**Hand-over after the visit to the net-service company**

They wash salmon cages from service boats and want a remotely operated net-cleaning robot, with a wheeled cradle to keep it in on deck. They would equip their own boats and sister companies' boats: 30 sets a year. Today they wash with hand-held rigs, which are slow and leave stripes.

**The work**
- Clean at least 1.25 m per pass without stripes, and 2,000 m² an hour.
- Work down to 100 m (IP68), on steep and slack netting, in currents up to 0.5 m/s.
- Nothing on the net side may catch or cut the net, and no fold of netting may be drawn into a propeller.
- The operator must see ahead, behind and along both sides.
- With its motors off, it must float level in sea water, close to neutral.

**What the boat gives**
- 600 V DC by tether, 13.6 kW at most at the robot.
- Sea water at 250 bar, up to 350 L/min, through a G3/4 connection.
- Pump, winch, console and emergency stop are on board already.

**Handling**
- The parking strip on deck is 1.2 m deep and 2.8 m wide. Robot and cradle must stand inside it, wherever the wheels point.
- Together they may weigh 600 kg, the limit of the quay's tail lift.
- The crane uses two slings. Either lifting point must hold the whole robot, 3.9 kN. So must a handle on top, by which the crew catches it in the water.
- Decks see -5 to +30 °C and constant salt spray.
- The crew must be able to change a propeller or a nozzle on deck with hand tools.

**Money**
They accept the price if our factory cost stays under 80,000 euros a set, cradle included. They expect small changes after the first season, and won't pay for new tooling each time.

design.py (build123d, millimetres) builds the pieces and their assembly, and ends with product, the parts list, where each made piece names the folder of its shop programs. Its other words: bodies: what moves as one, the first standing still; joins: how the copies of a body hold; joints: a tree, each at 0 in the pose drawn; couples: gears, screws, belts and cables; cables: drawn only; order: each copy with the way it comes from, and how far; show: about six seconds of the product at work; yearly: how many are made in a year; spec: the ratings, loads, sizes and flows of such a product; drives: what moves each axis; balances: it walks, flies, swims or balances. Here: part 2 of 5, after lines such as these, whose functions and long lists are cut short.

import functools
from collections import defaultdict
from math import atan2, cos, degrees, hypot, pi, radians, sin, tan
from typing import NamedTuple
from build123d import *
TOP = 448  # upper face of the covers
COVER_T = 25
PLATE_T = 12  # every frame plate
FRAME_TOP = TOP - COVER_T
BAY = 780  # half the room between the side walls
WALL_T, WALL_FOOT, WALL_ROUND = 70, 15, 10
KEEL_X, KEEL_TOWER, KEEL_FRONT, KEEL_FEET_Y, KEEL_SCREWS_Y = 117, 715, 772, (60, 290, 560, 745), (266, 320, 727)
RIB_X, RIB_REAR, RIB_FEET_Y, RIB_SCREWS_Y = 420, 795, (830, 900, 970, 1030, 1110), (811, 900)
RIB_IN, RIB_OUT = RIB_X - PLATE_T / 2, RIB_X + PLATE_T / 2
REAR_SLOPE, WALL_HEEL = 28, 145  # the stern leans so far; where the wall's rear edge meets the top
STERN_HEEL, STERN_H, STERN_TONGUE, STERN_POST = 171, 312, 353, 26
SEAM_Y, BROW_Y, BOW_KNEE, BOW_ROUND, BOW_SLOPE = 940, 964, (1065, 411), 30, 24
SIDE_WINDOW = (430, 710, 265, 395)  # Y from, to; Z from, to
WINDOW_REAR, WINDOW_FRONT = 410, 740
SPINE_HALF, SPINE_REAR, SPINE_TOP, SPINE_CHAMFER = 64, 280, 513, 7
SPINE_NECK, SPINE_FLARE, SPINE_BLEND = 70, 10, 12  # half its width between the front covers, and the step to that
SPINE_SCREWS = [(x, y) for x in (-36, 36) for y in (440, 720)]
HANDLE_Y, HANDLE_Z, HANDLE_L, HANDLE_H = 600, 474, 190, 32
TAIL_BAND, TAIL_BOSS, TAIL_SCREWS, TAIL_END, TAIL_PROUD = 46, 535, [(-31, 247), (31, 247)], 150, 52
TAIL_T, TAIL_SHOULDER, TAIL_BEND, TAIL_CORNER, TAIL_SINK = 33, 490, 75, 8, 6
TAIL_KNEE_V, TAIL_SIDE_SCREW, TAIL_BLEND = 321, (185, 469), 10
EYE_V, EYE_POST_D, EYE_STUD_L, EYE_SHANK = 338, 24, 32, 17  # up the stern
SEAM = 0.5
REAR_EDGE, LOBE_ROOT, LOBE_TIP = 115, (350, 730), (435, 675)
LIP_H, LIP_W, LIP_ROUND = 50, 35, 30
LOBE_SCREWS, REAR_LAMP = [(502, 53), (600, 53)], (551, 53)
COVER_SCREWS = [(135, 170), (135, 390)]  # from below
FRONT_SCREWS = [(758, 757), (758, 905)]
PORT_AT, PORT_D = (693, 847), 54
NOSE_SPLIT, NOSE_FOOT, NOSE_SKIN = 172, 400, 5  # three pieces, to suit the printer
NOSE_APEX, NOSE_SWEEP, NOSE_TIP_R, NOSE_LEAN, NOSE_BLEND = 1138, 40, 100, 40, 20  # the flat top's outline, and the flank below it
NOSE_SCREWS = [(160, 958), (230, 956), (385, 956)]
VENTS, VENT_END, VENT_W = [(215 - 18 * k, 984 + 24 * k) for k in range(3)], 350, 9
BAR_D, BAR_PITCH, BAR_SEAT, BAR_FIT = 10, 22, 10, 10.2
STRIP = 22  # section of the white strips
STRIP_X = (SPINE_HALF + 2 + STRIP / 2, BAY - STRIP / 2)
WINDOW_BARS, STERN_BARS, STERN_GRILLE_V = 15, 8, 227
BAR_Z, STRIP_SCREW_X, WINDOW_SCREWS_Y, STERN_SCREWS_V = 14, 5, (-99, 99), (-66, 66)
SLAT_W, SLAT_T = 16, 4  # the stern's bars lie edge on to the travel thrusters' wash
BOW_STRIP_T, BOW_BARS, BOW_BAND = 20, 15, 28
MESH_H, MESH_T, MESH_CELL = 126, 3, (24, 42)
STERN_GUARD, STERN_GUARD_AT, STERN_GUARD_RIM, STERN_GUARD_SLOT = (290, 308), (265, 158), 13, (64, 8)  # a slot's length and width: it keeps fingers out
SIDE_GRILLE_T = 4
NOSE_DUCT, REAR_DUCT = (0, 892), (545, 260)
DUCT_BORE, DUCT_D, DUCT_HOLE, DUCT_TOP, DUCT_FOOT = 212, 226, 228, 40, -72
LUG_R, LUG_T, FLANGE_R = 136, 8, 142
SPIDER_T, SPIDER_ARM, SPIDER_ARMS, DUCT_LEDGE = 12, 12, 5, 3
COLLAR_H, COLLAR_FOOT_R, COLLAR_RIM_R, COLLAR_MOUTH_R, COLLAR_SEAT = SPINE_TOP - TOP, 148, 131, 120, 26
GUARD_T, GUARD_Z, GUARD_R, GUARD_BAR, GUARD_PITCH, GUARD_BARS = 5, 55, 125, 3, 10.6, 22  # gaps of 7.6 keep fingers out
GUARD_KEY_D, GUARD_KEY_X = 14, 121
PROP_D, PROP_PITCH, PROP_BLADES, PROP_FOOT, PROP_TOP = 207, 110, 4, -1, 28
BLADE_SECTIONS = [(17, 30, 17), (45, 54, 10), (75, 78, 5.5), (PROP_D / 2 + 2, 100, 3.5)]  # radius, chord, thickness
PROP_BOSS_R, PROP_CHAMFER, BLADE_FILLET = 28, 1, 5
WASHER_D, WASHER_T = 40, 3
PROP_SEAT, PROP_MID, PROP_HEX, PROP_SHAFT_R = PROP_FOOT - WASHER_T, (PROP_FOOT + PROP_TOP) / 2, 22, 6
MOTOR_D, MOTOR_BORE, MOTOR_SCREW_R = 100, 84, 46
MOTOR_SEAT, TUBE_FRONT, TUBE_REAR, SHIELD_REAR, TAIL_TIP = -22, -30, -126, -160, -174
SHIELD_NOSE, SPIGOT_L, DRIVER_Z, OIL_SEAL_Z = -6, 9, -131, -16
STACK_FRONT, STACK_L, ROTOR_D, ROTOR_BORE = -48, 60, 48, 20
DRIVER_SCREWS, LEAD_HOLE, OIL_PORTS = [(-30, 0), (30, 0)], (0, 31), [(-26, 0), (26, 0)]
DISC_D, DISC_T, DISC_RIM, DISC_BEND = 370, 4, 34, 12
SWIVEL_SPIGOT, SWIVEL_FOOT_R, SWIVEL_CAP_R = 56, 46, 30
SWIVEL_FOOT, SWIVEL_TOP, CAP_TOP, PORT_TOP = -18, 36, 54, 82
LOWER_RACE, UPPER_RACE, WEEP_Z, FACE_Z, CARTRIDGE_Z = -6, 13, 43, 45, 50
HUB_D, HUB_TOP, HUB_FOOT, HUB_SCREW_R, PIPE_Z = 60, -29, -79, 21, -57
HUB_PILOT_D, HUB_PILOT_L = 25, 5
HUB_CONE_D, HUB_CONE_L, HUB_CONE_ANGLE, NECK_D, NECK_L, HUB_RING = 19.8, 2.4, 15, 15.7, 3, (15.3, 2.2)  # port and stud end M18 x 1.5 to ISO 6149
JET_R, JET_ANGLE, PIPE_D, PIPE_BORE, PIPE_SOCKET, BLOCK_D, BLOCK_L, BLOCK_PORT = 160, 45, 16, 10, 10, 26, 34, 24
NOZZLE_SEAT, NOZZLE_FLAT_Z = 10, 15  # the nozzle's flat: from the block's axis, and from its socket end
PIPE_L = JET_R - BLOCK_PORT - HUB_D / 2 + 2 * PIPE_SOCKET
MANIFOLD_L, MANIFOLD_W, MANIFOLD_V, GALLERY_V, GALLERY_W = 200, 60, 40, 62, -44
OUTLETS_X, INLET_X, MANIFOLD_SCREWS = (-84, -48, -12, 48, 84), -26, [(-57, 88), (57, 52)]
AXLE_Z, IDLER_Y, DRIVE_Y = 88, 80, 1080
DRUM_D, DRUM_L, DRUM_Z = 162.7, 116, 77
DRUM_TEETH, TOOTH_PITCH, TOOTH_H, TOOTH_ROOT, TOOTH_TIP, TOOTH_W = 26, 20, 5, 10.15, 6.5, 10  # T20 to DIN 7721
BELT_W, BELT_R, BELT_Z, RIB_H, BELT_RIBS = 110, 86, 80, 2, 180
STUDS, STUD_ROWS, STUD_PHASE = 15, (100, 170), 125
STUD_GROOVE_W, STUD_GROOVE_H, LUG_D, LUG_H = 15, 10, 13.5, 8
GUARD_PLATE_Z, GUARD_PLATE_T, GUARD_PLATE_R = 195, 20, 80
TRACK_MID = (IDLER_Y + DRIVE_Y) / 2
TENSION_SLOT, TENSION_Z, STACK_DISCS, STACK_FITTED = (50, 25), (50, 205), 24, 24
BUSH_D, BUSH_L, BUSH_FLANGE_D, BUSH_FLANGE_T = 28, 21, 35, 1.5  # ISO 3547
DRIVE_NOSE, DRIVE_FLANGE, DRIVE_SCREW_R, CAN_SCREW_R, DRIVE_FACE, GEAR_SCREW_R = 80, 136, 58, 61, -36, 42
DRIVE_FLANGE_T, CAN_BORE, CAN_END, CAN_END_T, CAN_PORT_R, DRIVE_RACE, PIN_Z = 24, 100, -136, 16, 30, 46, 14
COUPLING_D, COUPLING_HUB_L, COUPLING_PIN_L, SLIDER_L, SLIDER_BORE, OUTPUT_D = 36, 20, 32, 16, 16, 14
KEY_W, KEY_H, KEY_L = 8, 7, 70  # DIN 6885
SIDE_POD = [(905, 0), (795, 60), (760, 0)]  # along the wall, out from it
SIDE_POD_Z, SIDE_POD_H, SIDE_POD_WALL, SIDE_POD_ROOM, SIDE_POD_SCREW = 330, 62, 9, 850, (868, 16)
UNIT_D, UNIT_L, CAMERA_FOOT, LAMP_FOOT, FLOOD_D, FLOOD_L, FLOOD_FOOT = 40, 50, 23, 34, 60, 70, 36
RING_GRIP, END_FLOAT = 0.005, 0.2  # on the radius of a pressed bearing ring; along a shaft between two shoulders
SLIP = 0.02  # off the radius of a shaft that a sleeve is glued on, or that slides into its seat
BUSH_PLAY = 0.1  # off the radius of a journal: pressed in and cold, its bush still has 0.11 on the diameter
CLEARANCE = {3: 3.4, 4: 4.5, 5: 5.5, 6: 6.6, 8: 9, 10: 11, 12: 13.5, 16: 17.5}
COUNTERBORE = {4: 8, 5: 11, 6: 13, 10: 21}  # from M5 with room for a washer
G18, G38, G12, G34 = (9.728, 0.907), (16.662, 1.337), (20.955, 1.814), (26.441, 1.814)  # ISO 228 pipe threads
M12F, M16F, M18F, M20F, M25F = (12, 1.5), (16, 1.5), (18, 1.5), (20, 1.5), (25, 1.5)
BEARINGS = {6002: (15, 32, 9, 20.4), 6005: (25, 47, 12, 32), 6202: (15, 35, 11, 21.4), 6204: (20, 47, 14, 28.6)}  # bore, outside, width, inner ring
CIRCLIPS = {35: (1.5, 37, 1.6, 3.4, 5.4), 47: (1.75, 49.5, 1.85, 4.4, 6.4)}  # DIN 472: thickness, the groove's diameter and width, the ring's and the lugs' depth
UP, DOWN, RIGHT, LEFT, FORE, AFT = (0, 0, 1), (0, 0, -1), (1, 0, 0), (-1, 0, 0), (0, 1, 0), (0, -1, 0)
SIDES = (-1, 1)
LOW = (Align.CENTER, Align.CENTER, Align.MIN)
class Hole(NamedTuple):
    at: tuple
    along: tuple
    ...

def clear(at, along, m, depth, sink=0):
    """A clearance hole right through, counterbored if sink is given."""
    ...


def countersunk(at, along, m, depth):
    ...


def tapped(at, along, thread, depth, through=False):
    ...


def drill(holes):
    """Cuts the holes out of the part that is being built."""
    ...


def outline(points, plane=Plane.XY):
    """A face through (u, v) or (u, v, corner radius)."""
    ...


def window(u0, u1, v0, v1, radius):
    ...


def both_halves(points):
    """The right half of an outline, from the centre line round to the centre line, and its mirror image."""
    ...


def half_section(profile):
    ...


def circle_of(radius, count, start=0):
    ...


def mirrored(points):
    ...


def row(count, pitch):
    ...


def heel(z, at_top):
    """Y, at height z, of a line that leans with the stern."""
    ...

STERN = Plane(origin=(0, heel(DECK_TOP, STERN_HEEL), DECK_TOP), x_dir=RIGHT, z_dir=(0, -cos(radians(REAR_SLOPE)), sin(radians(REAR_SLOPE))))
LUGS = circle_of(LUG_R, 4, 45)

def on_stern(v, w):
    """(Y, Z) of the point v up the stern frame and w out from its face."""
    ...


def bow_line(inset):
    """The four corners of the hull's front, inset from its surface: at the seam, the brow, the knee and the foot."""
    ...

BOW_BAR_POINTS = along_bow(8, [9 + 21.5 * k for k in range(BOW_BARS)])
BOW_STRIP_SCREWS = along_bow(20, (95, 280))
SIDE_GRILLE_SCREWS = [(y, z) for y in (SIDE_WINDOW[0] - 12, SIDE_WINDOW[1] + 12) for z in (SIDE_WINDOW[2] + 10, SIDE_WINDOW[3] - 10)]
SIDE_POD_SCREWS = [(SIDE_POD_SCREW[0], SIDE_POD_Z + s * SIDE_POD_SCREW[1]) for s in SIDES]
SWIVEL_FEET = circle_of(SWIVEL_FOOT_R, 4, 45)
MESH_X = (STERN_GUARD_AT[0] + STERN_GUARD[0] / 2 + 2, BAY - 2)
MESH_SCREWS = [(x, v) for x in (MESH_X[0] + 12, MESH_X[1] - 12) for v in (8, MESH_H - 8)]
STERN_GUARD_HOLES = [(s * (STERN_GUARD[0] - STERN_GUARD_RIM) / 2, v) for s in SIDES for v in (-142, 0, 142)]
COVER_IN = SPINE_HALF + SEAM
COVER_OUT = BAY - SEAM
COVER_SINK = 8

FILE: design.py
def rear_edge():
    """The rear cover's turned-down edge with its lobe, from the spine to the wall."""
    return [(COVER_IN, REAR_EDGE), (LOBE_ROOT[0], REAR_EDGE, 25), (LOBE_TIP[0], 0, 50), (LOBE_TIP[1], 0, 50), (LOBE_ROOT[1], REAR_EDGE, 25), (COVER_OUT, REAR_EDGE)]


def rear_cover_pocket():
    """The room for the top frame, behind the turned-down edge.."""
    with BuildSketch() as sketch:
        add(outline([(-100, REAR_EDGE), *rear_edge()[1:-1], (BAY + 100, REAR_EDGE), (BAY + 100, WINDOW_REAR + 100), (-100, WINDOW_REAR + 100)]))
        offset(amount=-LIP_W)
    return sketch.sketch


def rear_cover_holes():
    """The keels' screws pass right through, and bear on the top frame."""
    return ([clear((*p, COVER_T), DOWN, 6, COVER_T, COVER_SINK) for p in [*LOBE_SCREWS, REAR_LAMP]]
            + [Hole((KEEL_X, y, COVER_T), DOWN, COUNTERBORE[6], COVER_T, True) for y in KEEL_SCREWS_Y if y < WINDOW_REAR] + [tapped((*p, 0), UP, 6, 16) for p in COVER_SCREWS]
            + [clear((REAR_DUCT[0] + u, REAR_DUCT[1] + v, COVER_T), DOWN, 6, COVER_T) for u, v in LUGS])


def rear_cover_sketch():
    with BuildSketch() as sketch:
        add(outline([*rear_edge(), (COVER_OUT, WINDOW_REAR), (COVER_IN, WINDOW_REAR)]))
        with Locations(REAR_DUCT):
            Circle(DUCT_HOLE / 2, mode=Mode.SUBTRACT)
    return sketch.sketch


@functools.cache
def make_rear_cover_right():
    with BuildPart() as cover:
        extrude(Plane.XY.offset(COVER_T) * rear_cover_sketch(), LIP_H, dir=DOWN)
        fillet([e for e in cover.faces().sort_by(Axis.Z)[-1].outer_wire().edges() if e.center().Y < REAR_EDGE + 1], LIP_ROUND)
        extrude(rear_cover_pocket(), LIP_H, dir=DOWN, mode=Mode.SUBTRACT)
        drill(rear_cover_holes())
    return cover.part


def make_rear_cover_left():
    with BuildPart() as cover:
        add(make_rear_cover_right())
        mirror(about=Plane.YZ, mode=Mode.REPLACE)
    return cover.part


def front_cover_holes(s):
    return ([clear((s * RIB_X, y, COVER_T), DOWN, 6, COVER_T, COVER_SINK) for y in RIB_SCREWS_Y]
            + [countersunk((s * x, y, COVER_T), DOWN, 8, COVER_T) for x, y in FRONT_SCREWS]
            + [clear((s * LUGS[0][0], NOSE_DUCT[1] - LUGS[0][1], COVER_T), DOWN, 6, COVER_T)])


def front_cover_sketch(s):
    with BuildSketch() as sketch:
        add(outline([(s * (SPINE_NECK + SEAM), WINDOW_FRONT), (s * COVER_OUT, WINDOW_FRONT), (s * COVER_OUT, SEAM_Y - 1), (s * (SPINE_NECK + SEAM), SEAM_Y - 1)]))
        with Locations(NOSE_DUCT):
            Circle(DUCT_HOLE / 2, mode=Mode.SUBTRACT)
        if s > 0:
            with Locations(PORT_AT):
                Circle(PORT_D / 2, mode=Mode.SUBTRACT)
    return sketch.sketch


def make_front_cover_right():
    with BuildPart() as cover:
        extrude(front_cover_sketch(1), COVER_T, dir=UP)
        drill(front_cover_holes(1))
    return cover.part


def make_front_cover_left():
    with BuildPart() as cover:
        extrude(front_cover_sketch(-1), COVER_T, dir=UP)
        drill(front_cover_holes(-1))
    return cover.part


def nose_bump(inset):
    """The raised nose round the front duct, or the room inside it."""
    sweep, lean, top = radians(NOSE_SWEEP), radians(NOSE_LEAN), Plane.XY.offset(TOP - inset)
    shrink = inset * tan(pi / 4 - lean / 2)
    apex, rear = NOSE_APEX - shrink / cos(sweep), NOSE_DUCT[1] - 50
    with BuildPart() as bump:
        extrude(outline(both_halves([((apex - rear) / tan(sweep), rear), (0, apex, NOSE_TIP_R - shrink)]), top), TOP - NOSE_FOOT - inset, dir=DOWN)
        draft([f for f in bump.faces() if f.center().Y > SEAM_Y and abs(f.normal_at().Z) < 0.1], top, NOSE_LEAN)
        fillet([e for e in bump.faces().sort_by(Axis.Z)[-1].edges() if e.center().Y > SEAM_Y], NOSE_BLEND - inset)
    return bump.part


def nose_bevel(inset):
    """The sloping strip along the hull's front, or the room inside it."""
    seam, brow, knee, foot = bow_line(inset)
    with BuildPart() as bevel:
        extrude(outline([seam, (*brow, BOW_ROUND - inset), (*knee, BOW_ROUND - inset), foot, (SEAM_Y, foot[1])], Plane.YZ), RIB_OUT + inset, both=True)
    return bevel.part


@functools.cache
def nose_fairing():
    """Nose and both vent panels as one shell, with a solid foot where it sits on the top frame."""
    with BuildPart() as room:
        add([nose_bump(NOSE_SKIN), nose_bevel(NOSE_SKIN)])
        with Locations((0, SEAM_Y, FRAME_TOP)):
            Box(2 * BAY, 60, COVER_T, align=LOW, mode=Mode.SUBTRACT)
        with Locations((*NOSE_DUCT, FRAME_TOP)):
            Cylinder(COLLAR_FOOT_R, COVER_T, align=LOW, mode=Mode.SUBTRACT)
    with BuildPart() as fairing:
        both = [nose_bump(0), nose_bevel(0)]
        add(both)
        split(bisect_by=Plane.XY.offset(NOSE_FOOT + 1))
        creases = [e for e in fairing.edges() if e.center().Y > SEAM_Y and e.center().Z < TOP - 0.01 and all(solid.shell().distance_to(e @ 0.5) < 0.01 for solid in both)]
        fillet(creases, NOSE_BLEND)
        add(room.part, mode=Mode.SUBTRACT)
        split(bisect_by=Plane.XZ.offset(-SEAM_Y - SEAM), keep=Keep.BOTTOM)
        with BuildSketch(Plane.XY.offset(NOSE_FOOT)):
            with Locations(NOSE_DUCT):
                Circle(DUCT_HOLE / 2)
            for x, y in VENTS:
                with Locations(*mirrored([((x + VENT_END) / 2, y)])):
                    SlotOverall(VENT_END - x, VENT_W)
        extrude(amount=LIP_H, mode=Mode.SUBTRACT)
        drill([clear((s * LUGS[0][0], NOSE_DUCT[1] + LUGS[0][1], TOP), DOWN, 6, COVER_T) for s in SIDES]
              + [Hole((*p, FRAME_TOP), UP, 3.3, 15) for p in mirrored(NOSE_SCREWS)])
    return fairing.part


def make_nose_cap():
    with BuildPart() as cap:
        add(nose_fairing())
        Box(2 * NOSE_SPLIT - SEAM, 4 * BAY, 4 * TOP, mode=Mode.INTERSECT)
    return cap.part


def make_vent_panel_right():
    with BuildPart() as panel:
        add(nose_fairing())
        split(bisect_by=Plane.YZ.offset(NOSE_SPLIT))
    return panel.part


def make_vent_panel_left():
    with BuildPart() as panel:
        add(make_vent_panel_right())
        mirror(about=Plane.YZ, mode=Mode.REPLACE)
    return panel.part


def collar_radius(z):
    return COLLAR_FOOT_R + (COLLAR_RIM_R - COLLAR_FOOT_R) * z / COLLAR_H


COLLAR_BORE_R, RECESS_R, GUARD_TOP = DUCT_D / 2 + 0.5, FLANGE_R + 0.3, GUARD_Z + GUARD_T
COLLAR = [(GUARD_R + 0.3, LUG_T, 0.5), (RECESS_R, LUG_T), (RECESS_R, 0), (COLLAR_FOOT_R - 0.3, 0), (COLLAR_FOOT_R - 0.3, 1.2), (COLLAR_RIM_R, COLLAR_H, 1.5), (COLLAR_MOUTH_R, COLLAR_H, 1.5),
          (COLLAR_MOUTH_R, GUARD_TOP), (GUARD_R + 0.3, GUARD_TOP)]
COLLAR_HOLES = [clear((*p, COLLAR_H), DOWN, 6, COLLAR_H - LUG_T, COLLAR_H - COLLAR_SEAT) for p in LUGS]
COLLAR_LINER = [(COLLAR_BORE_R, LUG_T, 0.5), (GUARD_R, LUG_T, 0.5), (GUARD_R, GUARD_Z, 0.5), (COLLAR_MOUTH_R, GUARD_Z), (COLLAR_MOUTH_R, GUARD_Z - 3), (COLLAR_BORE_R, DUCT_TOP)]


def make_collar():
    """Clamps the duct's flange on the cover, and with its lip the guard on the liner. A groove takes the guard's key."""
    with BuildPart() as collar:
        revolve(half_section(COLLAR), Axis.Z)
        with Locations((GUARD_KEY_X, 0)):
            Cylinder(GUARD_KEY_D / 2, GUARD_TOP, align=LOW, mode=Mode.SUBTRACT)
        drill(COLLAR_HOLES)
    return collar.part


def make_collar_liner():
    return turned(COLLAR_LINER)


def make_guard():
    """Bars and ring in one piece. A rib across the bars keeps a finger from spreading them."""
    with BuildSketch() as openings:
        Circle(COLLAR_MOUTH_R)
        with GridLocations(0, GUARD_PITCH, 1, GUARD_BARS):
            Rectangle(2 * GUARD_R, GUARD_BAR, mode=Mode.SUBTRACT)
        Rectangle(GUARD_BAR, 2 * GUARD_R, mode=Mode.SUBTRACT)
    with BuildPart() as guard:
        with BuildSketch(Plane.XY.offset(GUARD_Z)):
            Circle(GUARD_R)
            with Locations((GUARD_KEY_X, 0)):
                Circle(GUARD_KEY_D / 2 - 0.3)
            add(openings.sketch, mode=Mode.SUBTRACT)
        extrude(amount=GUARD_T)
    return guard.part


def make_rod(d, length):
    with BuildPart() as rod:
        Cylinder(d / 2, length)
    return rod.part


BAR_L = STRIP_X[1] - STRIP_X[0] - STRIP + 2 * BAR_SEAT - 1
BOW_BAR_L = BAY - RIB_OUT - 1


def make_grille_bar():
    return make_rod(BAR_D, BAR_L)


def make_bow_bar():
    return make_rod(BAR_D, BOW_BAR_L)


WINDOW_STRIP_HOLES = ([Hole((-STRIP / 2, y, BAR_Z), RIGHT, BAR_FIT, BAR_SEAT) for y in row(WINDOW_BARS, BAR_PITCH)]
                      + [countersunk((STRIP_SCREW_X, y, STRIP), DOWN, 4, STRIP) for y in WINDOW_SCREWS_Y])
STERN_STRIP_HOLES = [countersunk((0, v, STRIP), DOWN, 4, STRIP) for v in STERN_SCREWS_V]
SLAT_L, SLAT_ROUND = BAY - SPINE_HALF - 2 * SEAM, 1.9


def strip_length(bars):
    return bars * BAR_PITCH - 2


def make_window_strip():
    with BuildPart() as strip:
        Box(STRIP, strip_length(WINDOW_BARS), STRIP, align=LOW)
        drill(WINDOW_STRIP_HOLES)
    return strip.part


def slat_slots_sketch():
    with BuildSketch(Plane.YZ) as sketch:
        with Locations(*[(v, STRIP / 2) for v in row(STERN_BARS, BAR_PITCH)]):
            SlotOverall(SLAT_W + 0.4, SLAT_T + 0.2, rotation=90 + REAR_SLOPE)
    return sketch.sketch


def make_stern_strip():
    with BuildPart() as strip:
        Box(STRIP, strip_length(STERN_BARS), STRIP, align=LOW)
        extrude(slat_slots_sketch(), STRIP / 2, both=True, mode=Mode.SUBTRACT)
        drill(STERN_STRIP_HOLES)
    return strip.part


def make_stern_slat():
    """Passes through its three strips, and is caught between the spine's tail and the wall."""
    with BuildPart() as slat:
        with BuildSketch():
            RectangleRounded(SLAT_W, SLAT_T, SLAT_ROUND)
        extrude(amount=SLAT_L)
    return slat.part


def bow_strip_holes():
    return ([Hole((*p, BOW_STRIP_T), DOWN, BAR_FIT, BOW_STRIP_T, True) for p in BOW_BAR_POINTS]
            + [tapped((*p, BOW_STRIP_T), DOWN, 6, BOW_STRIP_T, True) for p in BOW_STRIP_SCREWS])


def bow_strip_sketch():
    (seam, brow, knee, foot), inner = bow_line(0), bow_line(BOW_BAND)
    return outline([seam, (*brow, BOW_ROUND), (*knee, BOW_ROUND), foot, inner[3], (*inner[2], 8), (*inner[1], 8), inner[0]])


def make_bow_strip():
    with BuildPart() as strip:
        extrude(bow_strip_sketch(), BOW_STRIP_T, dir=UP)
        drill(bow_strip_holes())
    return strip.part


def make_stern_mesh():
    (across, high), length = MESH_CELL, MESH_X[1] - MESH_X[0]
    cells = [(x, MESH_H / 2 + v) for k, v in enumerate(row(4, high / 2)) for x in row(13 - k % 2, across)]
    with BuildPart() as mesh:
        with BuildSketch():
            Rectangle(length, MESH_H, align=(Align.CENTER, Align.MIN))
            with Locations(*cells):
                Polygon((across / 2 - 2, 0), (0, high / 2 - 3.5), (2 - across / 2, 0), (0, 3.5 - high / 2), mode=Mode.SUBTRACT)
            with Locations(*[(x - sum(MESH_X) / 2, v) for x, v in MESH_SCREWS]):
                Circle(CLEARANCE[5] / 2, mode=Mode.SUBTRACT)
        extrude(amount=MESH_T)
    return mesh.part


def make_stern_guard():
    """Lies under the slats before a travel propeller, and keeps fingers out of it. The stern camera looks out beside it."""
    length, width = STERN_GUARD_SLOT
    with BuildPart() as guard:
        with BuildSketch():
            RectangleRounded(*STERN_GUARD, 5)
            with GridLocations(width + 3, length + 5, 24, 4):
                SlotOverall(length, width, rotation=90, mode=Mode.SUBTRACT)
        extrude(amount=MESH_T)
        drill([countersunk((*p, MESH_T), DOWN, 4, MESH_T) for p in STERN_GUARD_HOLES])
    return guard.part


def make_side_grille():
    y0, y1, z0, z1 = SIDE_WINDOW
    with BuildPart() as grille:
        with BuildSketch():
            add(window(y0 - 24, y1 + 24, z0 - 8, z1 + 8, 10))
            with Locations(((y0 + y1) / 2, (z0 + z1) / 2)):
                with GridLocations(0, BAR_PITCH, 1, 6):
                    SlotOverall(y1 - y0 - 6, BAR_PITCH - 8, mode=Mode.SUBTRACT)
            with Locations(*SIDE_GRILLE_SCREWS):
                Circle(CLEARANCE[5] / 2, mode=Mode.SUBTRACT)
        extrude(amount=SIDE_GRILLE_T)
    return grille.part


SPINE_HOLES = [tapped((*p, FRAME_TOP), UP, 10, 32) for p in SPINE_SCREWS]


def spine_sketch():
    end = SPINE_HALF - TAIL_BAND
    return outline(both_halves([(TAIL_BAND, SPINE_REAR), (SPINE_HALF, SPINE_REAR + end), (SPINE_HALF, WINDOW_FRONT, SPINE_BLEND),
                                (SPINE_NECK, WINDOW_FRONT + SPINE_FLARE, SPINE_BLEND), (SPINE_NECK, NOSE_DUCT[1] - 100)]), Plane.XY.offset(FRAME_TOP))


def spine_flanks(face):
    return [edge for edge in face.edges() if abs(edge.center().X) > SPINE_HALF - 1]


def make_spine():
    """Its slot is the handle by which the swimming robot is caught; the crane takes the lifting eyes. Its front end follows the nose collar."""
    with BuildPart() as spine:
        extrude(spine_sketch(), SPINE_TOP - FRAME_TOP, dir=UP)
        chamfer(spine_flanks(spine.faces().sort_by(Axis.Z)[-1]), SPINE_CHAMFER)
        with Locations((*NOSE_DUCT, FRAME_TOP)):
            Cone(collar_radius(-COVER_T) + 1, COLLAR_RIM_R + 1, SPINE_TOP - FRAME_TOP, align=LOW, mode=Mode.SUBTRACT)
        with BuildSketch(Plane.YZ):
            with Locations((HANDLE_Y, HANDLE_Z)):
                SlotOverall(HANDLE_L, HANDLE_H)
        extrude(amount=SPINE_HALF, both=True, mode=Mode.SUBTRACT)
        drill(SPINE_HOLES)
    return spine.part


TAIL_FRONT = SPINE_REAR - SEAM
TAIL_TOP_HOLES = [clear((*p, TAIL_BOSS), DOWN, 6, TAIL_BOSS - TOP - 20, TAIL_SINK) for p in TAIL_SCREWS]
TAIL_HOLES = ([clear((*p, FRAME_TOP), UP, 6, COVER_T + 20) for p in TAIL_SCREWS] + [tapped((s * SPINE_HALF, *TAIL_SIDE_SCREW), (-s, 0, 0), 5, 16) for s in SIDES]
              + [Hole((0, *on_stern(EYE_V, TAIL_PROUD)), tuple(-STERN.z_dir), EYE_POST_D + 0.5, TAIL_PROUD, True)])


def tail_knee(z, proud):
    return heel(z, STERN_HEEL - proud / cos(radians(REAR_SLOPE))), z


def tail_sketch(band):
    """The tail from the side: through its raised band, or beside it. Its inside corners are rounded."""
    back = [(TAIL_FRONT, TAIL_SHOULDER), (*tail_knee(TAIL_SHOULDER, TAIL_T), TAIL_BEND)]
    if band:
        back = [(TAIL_FRONT, SPINE_TOP), (TAIL_FRONT - 18, TAIL_BOSS, 3), (212, TAIL_BOSS, 4), (204, SPINE_TOP, TAIL_CORNER), (*tail_knee(SPINE_TOP, TAIL_PROUD), TAIL_BEND + 10),
                (*on_stern(TAIL_KNEE_V, TAIL_PROUD), 30), (*on_stern(TAIL_KNEE_V - 30, TAIL_T), TAIL_CORNER)]
    return outline([(TAIL_FRONT, FRAME_TOP), *back, (*on_stern(TAIL_END, TAIL_T), 4), on_stern(TAIL_END, 0), (*tail_knee(FRAME_TOP, 0), TAIL_CORNER)], Plane.YZ)


def shoulder_sketch(beyond):
    """What lies under the tail's shoulders, run out so far beyond both its ends."""
    front, end = (TAIL_FRONT + beyond, TAIL_SHOULDER), on_stern(TAIL_END - beyond, TAIL_T)
    return outline([front, (*tail_knee(TAIL_SHOULDER, TAIL_T), TAIL_BEND), end, (end[0], 0), (front[0], 0)], Plane.YZ)


def shoulder_edges(face):
    """The bend of that outline, and the straight on each side of it."""
    bend = face.edges().filter_by(GeomType.CIRCLE)[0]
    return [edge for edge in face.edges() if edge.distance_to(bend) < 0.01]


def make_spine_tail():
    """The spine's end, which turns down over the stern and covers the post of the tether's eye."""
    with BuildPart() as tail:
        extrude(shoulder_sketch(TAIL_BLEND), SPINE_HALF, both=True)
        fillet([edge for side in tail.faces().filter_by(Axis.X) for edge in shoulder_edges(side)], TAIL_BLEND)
        extrude(tail_sketch(False), SPINE_HALF, both=True, mode=Mode.INTERSECT)
        extrude(tail_sketch(True), TAIL_BAND, both=True)
        drill(TAIL_TOP_HOLES + TAIL_HOLES)
    return tail.part


def side_pod_look():
    """A point on the side pod's open face, and the way that the camera looks, as (along the wall, out from it)."""
    (y0, out), (y1, _) = SIDE_POD[1:]
    length = hypot(y0 - y1, out)
    return ((y0 + y1) / 2, out / 2), (-out / length, (y0 - y1) / length)


def side_unit_at():
    (y, out), (dy, dout) = side_pod_look()
    return y - dy * (UNIT_L / 2 + 8), out - dout * (UNIT_L / 2 + 8)


SIDE_POD_SEAT = 8


def make_side_pod():
    """A hood on the wall for a camera that looks aft. X along the wall, Y out from it."""
    (tip, _), (y0, out), (y1, _) = SIDE_POD
    with BuildPart() as pod:
        extrude(outline([(tip, 0), (tip, 2), (y0, out, 3), (y1, 0)]), SIDE_POD_H / 2, both=True)
        extrude(outline([(SIDE_POD_ROOM, 0), (SIDE_POD_ROOM, 22), (y0 - 12, out), (y1 - 12, 0)]), SIDE_POD_H / 2 - SIDE_POD_WALL, both=True, mode=Mode.SUBTRACT)
        drill([clear((y, out, z - SIDE_POD_Z), AFT, 5, out, out - SIDE_POD_SEAT) for y, z in SIDE_POD_SCREWS]
              + [clear((*side_unit_at(), s * SIDE_POD_H / 2), (0, 0, -s), 6, SIDE_POD_WALL, 4) for s in SIDES])
    return pod.part


# ======== Thrusters, five alike. Each is filled with oil
MOTOR_SCREWS = circle_of(MOTOR_SCREW_R, 4, 45)
MOTOR_R, SPIGOT_R = MOTOR_D / 2, MOTOR_BORE / 2 - 0.03


def seal_groove(r, z, way):
    """The corners of a groove for a 2 mm O-ring in a spigot of radius r, about z, in the profile's direction."""
    return [(r, z - way * 1.325), (r - 1.55, z - way * 1.325), (r - 1.55, z + way * 1.325), (r, z + way * 1.325)]


def circlip_groove(bore, r, z):
    """The corners of the groove in a bore of radius r for a circlip whose upper face lies at z, from the top down."""
    _, groove, width, *_ = CIRCLIPS[bore]
    return [(r, z), (groove / 2, z), (groove / 2, z - width), (r, z - width)]


DUCT_R, SPIDER_Z, SPIDER_TIP, LEDGE_R = DUCT_D / 2, MOTOR_SEAT + SPIDER_T / 2, DUCT_BORE / 2 - 0.2, DUCT_BORE / 2 - DUCT_LEDGE
DUCT = [(LEDGE_R, DUCT_FOOT + 14), (DUCT_R - 2, DUCT_FOOT), (DUCT_R, DUCT_FOOT, 0.5), (DUCT_R, 0), (FLANGE_R, 0, 0.5), (FLANGE_R, LUG_T, 0.5), (DUCT_R, LUG_T), (DUCT_R, DUCT_TOP, 0.5),
        (DUCT_R - 3, DUCT_TOP), (DUCT_BORE / 2, DUCT_TOP - 8), (DUCT_BORE / 2, MOTOR_SEAT), (LEDGE_R, MOTOR_SEAT)]
ARM_WAYS = circle_of(1, SPIDER_ARMS)
DUCT_HOLES = ([clear((*p, LUG_T), DOWN, 6, LUG_T) for p in LUGS]
              + [countersunk((DUCT_R * u, DUCT_R * v, SPIDER_Z), (-u, -v, 0), 6, DUCT_R - SPIDER_TIP + 1) for u, v in ARM_WAYS])
SPIDER_HOLES = ([clear((*p, MOTOR_SEAT + SPIDER_T), DOWN, 4, SPIDER_T) for p in MOTOR_SCREWS]
                + [tapped((SPIDER_TIP * u, SPIDER_TIP * v, SPIDER_Z), (-u, -v, 0), 6, 16) for u, v in ARM_WAYS])


def make_duct():
    with BuildPart() as duct:
        revolve(half_section(DUCT), Axis.Z)
        drill(DUCT_HOLES)
    return duct.part


def make_motor_spider():
    """Holds the motor in the middle of the duct, and hands the thrust to its ledge."""
    with BuildPart() as spider:
        with BuildSketch(Plane.XY.offset(MOTOR_SEAT)):
            Circle(MOTOR_R + 6)
            with PolarLocations(0, SPIDER_ARMS):
                Rectangle(DUCT_R, SPIDER_ARM, align=(Align.MIN, Align.CENTER))
            fillet([v for v in vertices() if hypot(v.X, v.Y) < MOTOR_D], 6)
            Circle(SPIDER_TIP, mode=Mode.INTERSECT)
            Circle(28.4, mode=Mode.SUBTRACT)
        extrude(amount=SPIDER_T)
        drill(SPIDER_HOLES)
    return spider.part


def make_propeller():
    """Wide-tipped blades of even pitch, right-handed: about 600 N at 2600 rpm. They thicken toward the boss, and blend into it. It slides on the hexagon of its hub."""
    with BuildPart() as blade:
        for r, chord, thick in BLADE_SECTIONS:
            with BuildSketch(Plane.YZ.offset(r)):
                with Locations((0, PROP_MID)):
                    SlotOverall(chord, thick, rotation=degrees(atan2(PROP_PITCH, 2 * pi * max(r, 24))))
        loft()
    with BuildPart() as propeller:
        Cylinder(PROP_BOSS_R, 4 * PROP_TOP, rotation=(0, 0, 180 / PROP_BLADES))
        with PolarLocations(0, PROP_BLADES):
            add(blade.part)
        fillet(propeller.edges(Select.NEW), BLADE_FILLET)
        with BuildSketch(Plane.XY.offset(PROP_FOOT)):
            Circle(PROP_D / 2)
            RegularPolygon(PROP_HEX / 2 + 0.3, 6, major_radius=False, mode=Mode.SUBTRACT)
        extrude(amount=PROP_TOP - PROP_FOOT, mode=Mode.INTERSECT)
        chamfer(propeller.faces().filter_by(Plane.XY).sort_by(Axis.Z)[-1].outer_wire().edges(), PROP_CHAMFER)
    return propeller.part

PROP_HUB_HOLES = [Hole((0, 0, PROP_TOP), DOWN, 2 * PROP_SHAFT_R, PROP_TOP - PROP_FOOT, True), Hole((0, PROP_HEX / 2, PROP_MID), AFT, 4, PROP_HEX, True)]


def make_propeller_hub():
    """Pinned to the shaft. The nut clamps it between two washers, and the propeller covers the pin."""
    with BuildPart() as hub:
        with BuildSketch(Plane.XY.offset(PROP_FOOT)):
            RegularPolygon(PROP_HEX / 2, 6, major_radius=False)
        extrude(amount=PROP_TOP - PROP_FOOT)
        drill(PROP_HUB_HOLES)
    return hub.part


def make_propeller_washer():
    with BuildPart() as washer:
        with BuildSketch():
            Circle(WASHER_D / 2)
            Circle(PROP_SHAFT_R + 0.2, mode=Mode.SUBTRACT)
        extrude(amount=WASHER_T)
    return washer.part


FRONT_RACE, REAR_RACE = TUBE_FRONT - SPIGOT_L, TUBE_REAR
FRONT_SHIELD = [(12, SHIELD_NOSE - 7), (12, OIL_SEAL_Z), (15, OIL_SEAL_Z), (15, FRONT_RACE + 11, 0.3), (17.5 - RING_GRIP, FRONT_RACE + 11), (17.5 - RING_GRIP, FRONT_RACE, 0.5),
                (SPIGOT_R, FRONT_RACE, 0.8), *seal_groove(SPIGOT_R, TUBE_FRONT - 4.5, 1), (SPIGOT_R, TUBE_FRONT), (MOTOR_R, TUBE_FRONT, 0.3), (MOTOR_R, MOTOR_SEAT, 0.5),
                (28, MOTOR_SEAT), (28, SHIELD_NOSE, 1), (17.5, SHIELD_NOSE, 0.5), (17.5, SHIELD_NOSE - 7)]
FRONT_SHIELD_HOLES = [clear((*p, MOTOR_SEAT), DOWN, 4, MOTOR_SEAT - TUBE_FRONT) for p in MOTOR_SCREWS]
MOTOR_TUBE = [(MOTOR_BORE / 2, TUBE_REAR, 0.8), (MOTOR_R, TUBE_REAR, 0.3), (MOTOR_R, TUBE_FRONT, 0.3), (MOTOR_BORE / 2, TUBE_FRONT, 0.8)]
MOTOR_TUBE_HOLES = [tapped((*p, z), way, 4, 15) for p in MOTOR_SCREWS for z, way in ((TUBE_FRONT, DOWN), (TUBE_REAR, UP))]
REAR_SHIELD = [(13, DRIVER_Z), (MOTOR_BORE / 2, DRIVER_Z), (MOTOR_BORE / 2, SHIELD_REAR, 0.8), (MOTOR_R, SHIELD_REAR, 0.3), (MOTOR_R, TUBE_REAR, 0.3), (SPIGOT_R, TUBE_REAR),
               *seal_groove(SPIGOT_R, TUBE_REAR + 4.5, 1), (SPIGOT_R, TUBE_REAR + SPIGOT_L, 0.8), (16, TUBE_REAR + SPIGOT_L, 0.5), (16, REAR_RACE - END_FLOAT), (13, REAR_RACE - END_FLOAT)]
REAR_SHIELD_HOLES = ([clear((*p, SHIELD_REAR), UP, 4, TUBE_REAR - SHIELD_REAR) for p in MOTOR_SCREWS] + [tapped((*p, DRIVER_Z), UP, 3, 8) for p in DRIVER_SCREWS]
                     + [Hole((*LEAD_HOLE, DRIVER_Z), UP, 8, TUBE_REAR + SPIGOT_L - DRIVER_Z, True)])
TAIL_FLANGE = SHIELD_REAR - 8
MOTOR_TAIL = [(M16F[0] / 2, TAIL_TIP), (37, TAIL_TIP, 0.5), (37, TAIL_FLANGE), (MOTOR_R, TAIL_FLANGE, 0.5), (MOTOR_R, SHIELD_REAR, 0.3), (SPIGOT_R, SHIELD_REAR),
              *seal_groove(SPIGOT_R, SHIELD_REAR + 4.5, 1), (SPIGOT_R, SHIELD_REAR + SPIGOT_L, 0.8), (35, SHIELD_REAR + SPIGOT_L, 0.5), (35, SHIELD_REAR - 3), (M16F[0] / 2, SHIELD_REAR - 3)]
MOTOR_TAIL_HOLES = ([clear((*p, TAIL_FLANGE), UP, 4, SHIELD_REAR - TAIL_FLANGE) for p in MOTOR_SCREWS]
                    + [tapped((*p, TAIL_TIP), UP, M12F, SHIELD_REAR - 3 - TAIL_TIP, True) for p in OIL_PORTS])
SHAFT_TIP = 45
JOURNAL_R, RELIEF_Z, MOTOR_SLEEVE_Z = 7.5 + RING_GRIP, PROP_TOP + 1, FRONT_RACE + 11
MOTOR_SHAFT = [(0, REAR_RACE), (JOURNAL_R, REAR_RACE, 0.5), (JOURNAL_R, REAR_RACE + 9), (ROTOR_BORE / 2 - 0.02, REAR_RACE + 9, 0.5), (ROTOR_BORE / 2 - 0.02, STACK_FRONT), (12, STACK_FRONT),
               (12, STACK_FRONT + 4, 0.5), (10, STACK_FRONT + 4), (10, FRONT_RACE, 0.3), (JOURNAL_R, FRONT_RACE), (JOURNAL_R, MOTOR_SLEEVE_Z - 0.3), (7.5 - SLIP, MOTOR_SLEEVE_Z), (7.5 - SLIP, PROP_SEAT, 0.5),
               (PROP_SHAFT_R - 0.02, PROP_SEAT), (PROP_SHAFT_R - 0.02, RELIEF_Z), (3.9, RELIEF_Z), (3.9, RELIEF_Z + 3), (5, RELIEF_Z + 3), (5, SHAFT_TIP, 1), (0, SHAFT_TIP)]
MOTOR_SHAFT_HOLES = [Hole((0, PROP_SHAFT_R, PROP_MID), AFT, 4, 2 * PROP_SHAFT_R, True)]


def turned(profile, holes=()):
    with BuildPart() as piece:
        revolve(half_section(profile), Axis.Z)
        drill(holes)
    return piece.part


def make_front_shield():
    """Two lip seals stand back to back on its web: the inner one faces the oil, the outer one the sea. The room between them is packed full of grease."""
    return turned(FRONT_SHIELD, FRONT_SHIELD_HOLES)


def make_motor_tube():
    return turned(MOTOR_TUBE, MOTOR_TUBE_HOLES)


def make_rear_shield():
    return turned(REAR_SHIELD, REAR_SHIELD_HOLES)


def make_motor_tail():
    return turned(MOTOR_TAIL, MOTOR_TAIL_HOLES)


def make_motor_shaft():
    return turned(MOTOR_SHAFT, MOTOR_SHAFT_HOLES)


def make_compensator():
    with BuildPart() as compensator:
        add(fitting(M12F, 9, 17, 8, 0))
        revolve(half_section([(0, 8), (12, 8, 1), (12, 50, 2), (0, 50)]), Axis.Z)
    return compensator.part


def make_stator():
    front, rear, bore = STACK_FRONT, STACK_FRONT - STACK_L, ROTOR_D / 2 + 0.7
    return turned([(bore, rear), (27, rear), (27, rear - 6, 2), (40, rear - 6, 2), (40, rear), (MOTOR_BORE / 2 - 0.02, rear), (MOTOR_BORE / 2 - 0.02, front), (40, front),
                   (40, front + 6, 2), (27, front + 6, 2), (27, front), (bore, front)])


def make_rotor():
    return turned([(ROTOR_BORE / 2, STACK_FRONT - STACK_L), (ROTOR_D / 2, STACK_FRONT - STACK_L), (ROTOR_D / 2, STACK_FRONT), (ROTOR_BORE / 2, STACK_FRONT, 0.6)])


def make_thruster_driver():
    with BuildPart() as driver:
        Cylinder(39, 4, align=(Align.CENTER, Align.CENTER, Align.MAX))
        with Locations((0, -6, -4)):
            Box(44, 48, 13, align=(Align.CENTER, Align.CENTER, Align.MAX))
        drill([clear((*p, 0), DOWN, 3, 4) for p in DRIVER_SCREWS] + [Hole((*LEAD_HOLE, 0), DOWN, 8, 4)])
    return driver.part


# ======== Cleaning heads, five alike, whose jets sweep 1430. At 250 bar a jet passes 30 L/min, and the reaction of two, 26 N m
CAP_SCREWS, HUB_SCREWS = circle_of(SWIVEL_CAP_R, 4), circle_of(HUB_SCREW_R, 4, 45)
WATER_R, SPINDLE_COLLAR, HUB_SEAT = 4, LOWER_RACE + BEARINGS[6005][2], HUB_TOP - HUB_PILOT_L
SWIVEL_BODY = [(17, SWIVEL_FOOT + 7), (21, SWIVEL_FOOT + 7), (21, SWIVEL_FOOT, 0.5), (SWIVEL_SPIGOT / 2, SWIVEL_FOOT, 1), (SWIVEL_SPIGOT / 2, 0), (55, 0, 0.5), (55, 12, 1), (37, 12),
               (37, SWIVEL_TOP, 0.5), (23.5, SWIVEL_TOP, 0.5), (23.5, LOWER_RACE), (20, LOWER_RACE), (20, LOWER_RACE - 2), (17, LOWER_RACE - 2)]
SWIVEL_BODY_HOLES = [tapped((*p, 0), UP, 6, 12, True) for p in SWIVEL_FEET] + [tapped((*p, SWIVEL_TOP), DOWN, 6, 18) for p in CAP_SCREWS]
SPINDLE_TIP, SHANK_R, HUB_THREAD, STEM_Z, SEAT_Z, STEM_TOP = HUB_TOP - 21, HUB_PILOT_D / 2, 24, UPPER_RACE + BEARINGS[6204][2], FACE_Z - 6, FACE_Z - 2
FLATS, FLATS_Z, FLATS_W, CAP_SEAL_Z, STEM_SEAL_Z = 22, HUB_TOP + 6, 8, SWIVEL_TOP - 2.9, SEAT_Z - 7
SPINDLE = [(WATER_R, SPINDLE_TIP), (M18F[0] / 2, SPINDLE_TIP, 1), (M18F[0] / 2, HUB_SEAT - NECK_L), (NECK_D / 2, HUB_SEAT - NECK_L), (NECK_D / 2, HUB_SEAT), (SHANK_R - SLIP, HUB_SEAT, 0.3),
           (SHANK_R - SLIP, LOWER_RACE), (SHANK_R + RING_GRIP, LOWER_RACE + 0.3), (SHANK_R + RING_GRIP, SPINDLE_COLLAR), (14, SPINDLE_COLLAR, 0.3), (14, UPPER_RACE, 0.3),
           (10 + RING_GRIP, UPPER_RACE), (10 + RING_GRIP, STEM_Z, 0.5),
           (7.5 - SLIP, STEM_Z), (7.5 - SLIP, STEM_TOP, 0.5), (5.5, STEM_TOP), (5.5, SEAT_Z), (WATER_R, SEAT_Z)]
PORT_L, CARTRIDGE_R, CARTRIDGE_L, NOSE_R, WEEP_R, WEEP_TOP, REAMED_TO = 15, 7, 19.5, 5, 12, CARTRIDGE_Z - 3, CARTRIDGE_Z + 0.6
SWIVEL_CAP = [(NOSE_R + 0.25, WEEP_TOP), (WEEP_R, WEEP_TOP), (WEEP_R, SEAT_Z), (17.5, SEAT_Z), *circlip_groove(35, 17.5, STEM_SEAL_Z), (17.5, STEM_Z + END_FLOAT, 0.5),
              (23.47, STEM_Z + END_FLOAT, 0.5), *seal_groove(23.47, CAP_SEAL_Z, 1), (23.47, SWIVEL_TOP),
              (37, SWIVEL_TOP, 0.3), (37, CAP_TOP, 1), (17, CAP_TOP), (17, PORT_TOP, 1), (G12[0] / 2, PORT_TOP), (G12[0] / 2, PORT_TOP - PORT_L), (9.75, PORT_TOP - PORT_L),
              (9.75, PORT_TOP - PORT_L - 4), (CARTRIDGE_R, PORT_TOP - PORT_L - 4), (CARTRIDGE_R, REAMED_TO), (CARTRIDGE_R - 0.25, REAMED_TO), (CARTRIDGE_R - 0.25, CARTRIDGE_Z),
              (NOSE_R + 0.25, CARTRIDGE_Z)]
SWIVEL_CAP_HOLES = ([clear((*p, CAP_TOP), DOWN, 6, CAP_TOP - SWIVEL_TOP) for p in CAP_SCREWS]
                    + [Hole((37 * u, 37 * v, WEEP_Z), (-u, -v, 0), 4, 38 - WEEP_R, True) for u, v in circle_of(1, 2, 45)])
HUB_CONE_FOOT, HUB_LEAD_IN = (HUB_CONE_D / 2 - HUB_CONE_L * tan(radians(HUB_CONE_ANGLE)), HUB_SEAT - HUB_CONE_L), HUB_SEAT - NECK_L
DISC_HUB = [(0, HUB_FOOT), (HUB_D / 2, HUB_FOOT, 0.5), (HUB_D / 2, HUB_TOP, 2), (SHANK_R, HUB_TOP, 0.5), (SHANK_R, HUB_SEAT), (HUB_CONE_D / 2, HUB_SEAT), HUB_CONE_FOOT, (M18F[0] / 2, HUB_LEAD_IN),
            (M18F[0] / 2, HUB_TOP - HUB_THREAD), (8.25, HUB_TOP - HUB_THREAD), (8.25, PIPE_Z - 6), (0, PIPE_Z - 6)]
SOCKET_D = PIPE_D + 0.5
HUB_SOCKETS = [Hole((s * HUB_D / 2, 0, PIPE_Z), (-s, 0, 0), 2 * WATER_R, HUB_D / 2 - 6, sink_d=SOCKET_D, sink=PIPE_SOCKET) for s in SIDES]
DISC_HUB_HOLES = [tapped((*p, HUB_FOOT), UP, 6, 12) for p in HUB_SCREWS]
JET_PIPE = [(PIPE_BORE / 2, 0), (PIPE_D / 2, 0), (PIPE_D / 2, PIPE_L), (PIPE_BORE / 2, PIPE_L)]
NOZZLE_BLOCK = [(SOCKET_D / 2, 0), (BLOCK_D / 2, 0, 1), (BLOCK_D / 2, BLOCK_L, 2), (0, BLOCK_L), (0, BLOCK_PORT + 6.4), (WATER_R, BLOCK_PORT + 4), (WATER_R, PIPE_SOCKET), (SOCKET_D / 2, PIPE_SOCKET)]
NOZZLE_BLOCK_HOLES = [tapped((NOZZLE_SEAT, 0, BLOCK_PORT), LEFT, G18, 11)]


def make_swivel_body():
    return turned(SWIVEL_BODY, SWIVEL_BODY_HOLES)


def make_spindle():
    """Its shank centres the hub, its shoulder squares it, and the O-ring on its neck holds the water. A spanner takes the flats; the jets' torque tightens the thread."""
    with BuildPart() as spindle:
        revolve(half_section(SPINDLE), Axis.Z)
        with Locations(*[(s * FLATS, 0, FLATS_Z) for s in SIDES]):
            Box(FLATS, 2 * FLATS, FLATS_W, mode=Mode.SUBTRACT)
    return spindle.part


def make_swivel_cap():
    """The inlet port is G1/2, and the face seal's cartridge goes in through it. What passes the seal leaves by two weep holes, above the lip seal that guards the bearings.
    A circlip under that seal takes the sea's push on it, 650 N at 100 m."""
    return turned(SWIVEL_CAP, SWIVEL_CAP_HOLES)


def make_face_seal_seat():
    return turned([(3.5, SEAT_Z), (5.5 - SLIP, SEAT_Z, 0.3), (5.5 - SLIP, FACE_Z), (3.5, FACE_Z)])


def make_face_seal():
    """Its spring and the water press the floating carbide nose on the seat, and the hose adapter shuts it in from above. Spring and O-rings are left out."""
    top = CARTRIDGE_Z + CARTRIDGE_L
    return turned([(3.5, FACE_Z), (NOSE_R, FACE_Z), (NOSE_R, CARTRIDGE_Z), (CARTRIDGE_R - SLIP, CARTRIDGE_Z, 1), (CARTRIDGE_R - SLIP, top, 0.3), (3.5, top)])


def make_disc_hub():
    """Hub, pipes and nozzle blocks are socket-welded in a fixture, which sets the jets' angle for good."""
    return turned(DISC_HUB, HUB_SOCKETS + DISC_HUB_HOLES)


def make_jet_pipe():
    return turned(JET_PIPE)


def make_nozzle_block():
    """A socket for the pipe, and a G1/8 port to ISO 1179-1, on whose flat the nozzle's bonded seal closes."""
    with BuildPart() as block:
        revolve(half_section(NOZZLE_BLOCK), Axis.Z)
        with Locations((NOZZLE_SEAT, 0, NOZZLE_FLAT_Z)):
            Box(BLOCK_D, BLOCK_D, BLOCK_L, align=(Align.MIN, Align.CENTER, Align.MIN), mode=Mode.SUBTRACT)
        drill(NOZZLE_BLOCK_HOLES)
    return block.part


JET_LEAD = (PIPE_Z - HUB_FOOT + DISC_T / 2) * tan(radians(JET_ANGLE))
DISC_HOLES = [clear((*p, 0), UP, 6, DISC_T) for p in HUB_SCREWS] + [Hole((s * JET_R, -s * JET_LEAD, 0), UP, 18, DISC_T, True) for s in SIDES]


def make_disc():
    """A smooth dish that keeps pipes and nozzles off the net."""
    r = DISC_D / 2
    with BuildPart() as disc:
        revolve(outline([(0, 0), (r, 0, DISC_BEND + DISC_T), (r, DISC_RIM), (r - DISC_T, DISC_RIM), (r - DISC_T, DISC_T, DISC_BEND), (0, DISC_T)], Plane.XZ), Axis.Z)
        drill(DISC_HOLES)
    return disc.part


def fitting(thread, length, flats, high, bore):
    """A male thread below Z = 0 under a hexagon."""
    with BuildPart() as body:
        Cylinder(thread[0] / 2, length, align=(Align.CENTER, Align.CENTER, Align.MAX))
        with BuildSketch():
            RegularPolygon(flats / 2, 6, major_radius=False)
        extrude(amount=high)
        if bore:
            drill([Hole((0, 0, high), DOWN, bore, high + length)])
    return body.part


NOZZLE_D, HOSE_END_L, ELBOW_H, ELBOW_L = 1.8, 57, 40, 56
HOSE_BORE, ADAPTER_L, NUT_FOOT, NUT_TOP, FERRULE_R = 9, 21, 11, 27, 11
HOSE_NIPPLE = [(0, ADAPTER_L), (7.5, ADAPTER_L), (7.5, NUT_TOP - 3), (6.5, NUT_TOP - 3), (6.5, NUT_TOP + 2), (FERRULE_R, NUT_TOP + 2, 1)]


def make_nozzle():
    with BuildPart() as nozzle:
        add(fitting(G18, 7, 14, 9, NOZZLE_D))
        drill([Hole((0, 0, -7), UP, 5, 10)])
    return nozzle.part


def make_hose_adapter():
    """G1/2 into the port, G3/8 to ISO 8434-6 for the hose's nut."""
    with BuildPart() as adapter:
        add(fitting(G12, 12, 27, 9, 0))
        Cylinder(G38[0] / 2, ADAPTER_L, align=LOW)
        drill([Hole((0, 0, ADAPTER_L), DOWN, HOSE_BORE, ADAPTER_L + 12)])
    return adapter.part


def make_hose_nut():
    """Turns freely on the hose's end, so that the hose is not twisted."""
    with BuildPart() as nut:
        with BuildSketch(Plane.XY.offset(NUT_FOOT)):
            RegularPolygon(11, 6, major_radius=False)
        extrude(amount=NUT_TOP - NUT_FOOT)
        revolve(half_section([(0, NUT_FOOT), (G38[0] / 2, NUT_FOOT), (G38[0] / 2, NUT_TOP - 3), (6.6, NUT_TOP - 3), (6.6, NUT_TOP), (0, NUT_TOP)]), Axis.Z, mode=Mode.SUBTRACT)
    return nut.part


def make_hose_end():
    return turned([*HOSE_NIPPLE, (FERRULE_R, HOSE_END_L), (0, HOSE_END_L)], [Hole((0, 0, HOSE_END_L), DOWN, HOSE_BORE, HOSE_END_L - ADAPTER_L, True)])


def make_hose_elbow():
    with BuildPart() as elbow:
        revolve(half_section([*HOSE_NIPPLE, (FERRULE_R, ELBOW_H + FERRULE_R, 1), (0, ELBOW_H + FERRULE_R)]), Axis.Z)
        with BuildSketch(Plane.YZ):
            with Locations((0, ELBOW_H)):
                Circle(FERRULE_R - 0.5)
        extrude(amount=ELBOW_L)
        drill([Hole((0, 0, ADAPTER_L), UP, HOSE_BORE + 1, ELBOW_H + 5 - ADAPTER_L), Hole((ELBOW_L, 0, ELBOW_H), LEFT, HOSE_BORE, ELBOW_L)])
    return elbow.part


def make_inlet_nipple():
    """G3/4 at both ends; the main hose screws on outside."""
    with BuildPart() as nipple:
        add(fitting(G34, 13, 32, 22, 0))
        Cylinder(G34[0] / 2, 40, align=LOW)
        drill([Hole((0, 0, 40), DOWN, 18, 53)])
    return nipple.part


def make_gallery_plug():
    with BuildPart() as plug:
        Cylinder(G12[0] / 2, 12, align=(Align.CENTER, Align.CENTER, Align.MAX))
        Cylinder(13, 4, align=LOW)
        with BuildSketch(Plane.XY.offset(4)):
            RegularPolygon(5, 6, major_radius=False)
        extrude(amount=-8, mode=Mode.SUBTRACT)
    return plug.part


MANIFOLD_TOP = MANIFOLD_V + MANIFOLD_W


def manifold_holes():
    end, face = (MANIFOLD_L / 2, GALLERY_V, GALLERY_W), (INLET_X, GALLERY_V, -PLATE_T)
    return ([tapped(end, LEFT, G12, 15), Hole(end, LEFT, 17, MANIFOLD_L - 10), tapped(face, DOWN, G34, 16), Hole(face, DOWN, 16, -GALLERY_W - PLATE_T)]
            + [tapped((x, MANIFOLD_TOP, GALLERY_W), AFT, G12, 15) for x in OUTLETS_X] + [Hole((x, MANIFOLD_TOP, GALLERY_W), AFT, 10, MANIFOLD_TOP - GALLERY_V) for x in OUTLETS_X]
            + [tapped((*p, -PLATE_T), DOWN, 8, 15) for p in MANIFOLD_SCREWS])


def make_manifold():
    """One G3/4 inlet, five G1/2 outlets."""
    with BuildPart() as manifold:
        with Locations((0, MANIFOLD_V, -PLATE_T)):
            Box(MANIFOLD_L, MANIFOLD_W, MANIFOLD_W, align=(Align.CENTER, Align.MIN, Align.MAX))
        drill(manifold_holes())
    return manifold.part


# ======== Tracks
DRUM_R, DRUM_END = DRUM_D / 2, DRUM_Z + DRUM_L
BELT_T, PITCH_R = BELT_R - DRUM_R, DRUM_TEETH * TOOTH_PITCH / (2 * pi)
BELT_RUN = DRIVE_Y - IDLER_Y
BELT_L, BELT_TEETH = 2 * BELT_RUN + 2 * pi * BELT_R, 2 * BELT_RUN // TOOTH_PITCH + DRUM_TEETH
GUARD_PLATE_END = GUARD_PLATE_Z + GUARD_PLATE_T


def on_belt(s, out=0, r=BELT_R):
    """(x, y, angle of the normal) at s along the belt's back, or along its line of radius r, from above the idler toward the nose."""
    turn = pi * r
    s %= 2 * (BELT_RUN + turn)
    if s < BELT_RUN:
        x, angle = IDLER_Y + s, 90
    elif s < BELT_RUN + turn:
        x, angle = DRIVE_Y, 90 - degrees((s - BELT_RUN) / r)
    elif s < 2 * BELT_RUN + turn:
        x, angle = DRIVE_Y - (s - BELT_RUN - turn), -90
    else:
        x, angle = IDLER_Y, -90 - degrees((s - 2 * BELT_RUN - turn) / r)
    return x + (r + out) * cos(radians(angle)), (r + out) * sin(radians(angle)), angle


def stud_seats():
    """A plane on the belt's back for each guide lug: every place in the outer row, every other in the inner one."""
    seats = []
    for k in range(STUDS):
        x, y, angle = on_belt(STUD_PHASE + (k - 1) * BELT_L / STUDS)
        seats += [Plane(origin=(x, y, z), z_dir=(cos(radians(angle)), sin(radians(angle)), 0)) for z in STUD_ROWS[k % 2:]]
    return seats


def make_belt():
    """The drive drum pulls it by the teeth along both edges; the guide lugs between them run in the grooves of drums and shoes."""
    step = BELT_L / BELT_RIBS
    back = [on_belt(STUD_PHASE + (k + 0.5) * step + ds, out)[:2] for k in range(BELT_RIBS) for ds, out in ((-2.5, 0), (0, RIB_H), (2.5, 0))]
    lug = turned([(0, -BELT_T - LUG_H), (LUG_D / 2, -BELT_T - LUG_H, 3), (LUG_D / 2, -2), (0, -2)])
    tooth = outline(both_halves([(TOOTH_TIP / 2, -TOOTH_H), (TOOTH_ROOT / 2, 0), (TOOTH_ROOT / 2, 1)]))
    roots = [on_belt(k * TOOTH_PITCH, DRUM_R - PITCH_R, PITCH_R) for k in range(BELT_TEETH)]
    with BuildSketch() as inside:
        with Locations((TRACK_MID, 0)):
            SlotCenterToCenter(BELT_RUN, DRUM_D)
    with BuildPart() as belt:
        with BuildSketch(Plane.XY.offset(BELT_Z)):
            add(outline(back))
            add(inside.sketch, mode=Mode.SUBTRACT)
            with Locations(*[Location((x, y), angle - 90) for x, y, angle in roots]):
                add(tooth)
        extrude(amount=BELT_W)
        extrude(Plane.XY.offset(BELT_Z + TOOTH_W) * inside.sketch, BELT_W - 2 * TOOTH_W, dir=UP, mode=Mode.SUBTRACT)
        with Locations(*stud_seats()):
            add(lug)
        drill([Hole(tuple(seat.offset(1).origin), tuple(-seat.z_dir), 5, BELT_T + LUG_H + 2, True) for seat in stud_seats()])
    return belt.part


def make_belt_rivet():
    return turned([(0, -10), (2.5, -10, 0.5), (2.5, 0), (4.4, 0), (4.4, 1), (2.5, RIB_H), (0, RIB_H)])


def drum_rim(end_r):
    """Two grooves for the lugs; outside them the drum has the radius end_r."""
    (a, b), (c, d) = ((z - STUD_GROOVE_W / 2, z + STUD_GROOVE_W / 2) for z in STUD_ROWS)
    floor = DRUM_R - STUD_GROOVE_H
    return [(end_r, DRUM_Z, 2), (end_r, a), (floor, a), (floor, b), (DRUM_R, b), (DRUM_R, c), (floor, c), (floor, d), (end_r, d), (end_r, DRUM_END, 2)]


SHAFT_R, DRUM_MID = 12.5, DRUM_Z + DRUM_L / 2
KEY_FLOOR = SHAFT_R - 4
KEYWAY_TO = KEY_FLOOR + KEY_H + 0.3
DRIVE_DRUM = [(SHAFT_R, DRUM_Z, 1), *drum_rim(DRUM_R), (SHAFT_R, DRUM_END, 1)]
DRIVE_DRUM_HOLES = [Hole((DRUM_R, 0, DRUM_MID), LEFT, 9, 42), tapped((DRUM_R - 42, 0, DRUM_MID), LEFT, 8, DRUM_R - 42 - KEYWAY_TO, True)]
TOOTH_BAND, BUSH_R, RUN_R = STUD_ROWS[0] - STUD_GROOVE_W / 2 - DRUM_Z, BUSH_D / 2, SHAFT_R - BUSH_PLAY
IDLER_DRUM = [(13, DRUM_Z + BUSH_L), (BUSH_R, DRUM_Z + BUSH_L), (BUSH_R, DRUM_Z, 0.5), *drum_rim(DRUM_R - TOOTH_H - 0.1), (BUSH_R, DRUM_END, 0.5), (BUSH_R, DRUM_END - BUSH_L), (13, DRUM_END - BUSH_L)]
AXLE_ENDS, AXLE_COLLAR, SEAT_R = (TENSION_Z[0] - 18, GUARD_PLATE_END), DRUM_Z - BUSH_FLANGE_T - END_FLOAT, SHAFT_R + RING_GRIP
IDLER_AXLE = [(0, AXLE_ENDS[0]), (SHAFT_R - 0.15, AXLE_ENDS[0], 1), (SHAFT_R - 0.15, WALL_T), (17, WALL_T, 0.5), (17, AXLE_COLLAR, 0.5), (RUN_R, AXLE_COLLAR), (RUN_R, GUARD_PLATE_Z - 0.5),
              (SHAFT_R - 0.15, GUARD_PLATE_Z), (SHAFT_R - 0.15, AXLE_ENDS[1], 1), (0, AXLE_ENDS[1])]
IDLER_AXLE_HOLES = [tapped((-SHAFT_R, 0, z), RIGHT, 8, 2 * SHAFT_R, True) for z in TENSION_Z]
GEAR_NOSE, DRIVE_SLEEVE_Z, SHAFT_END = DRIVE_FACE + 39, DRIVE_RACE + 12, GUARD_PLATE_END - 1
COUPLING_Z = GEAR_NOSE + 1
COUPLING_FACE = COUPLING_Z + COUPLING_HUB_L
SLIDER_Z = COUPLING_FACE + END_FLOAT
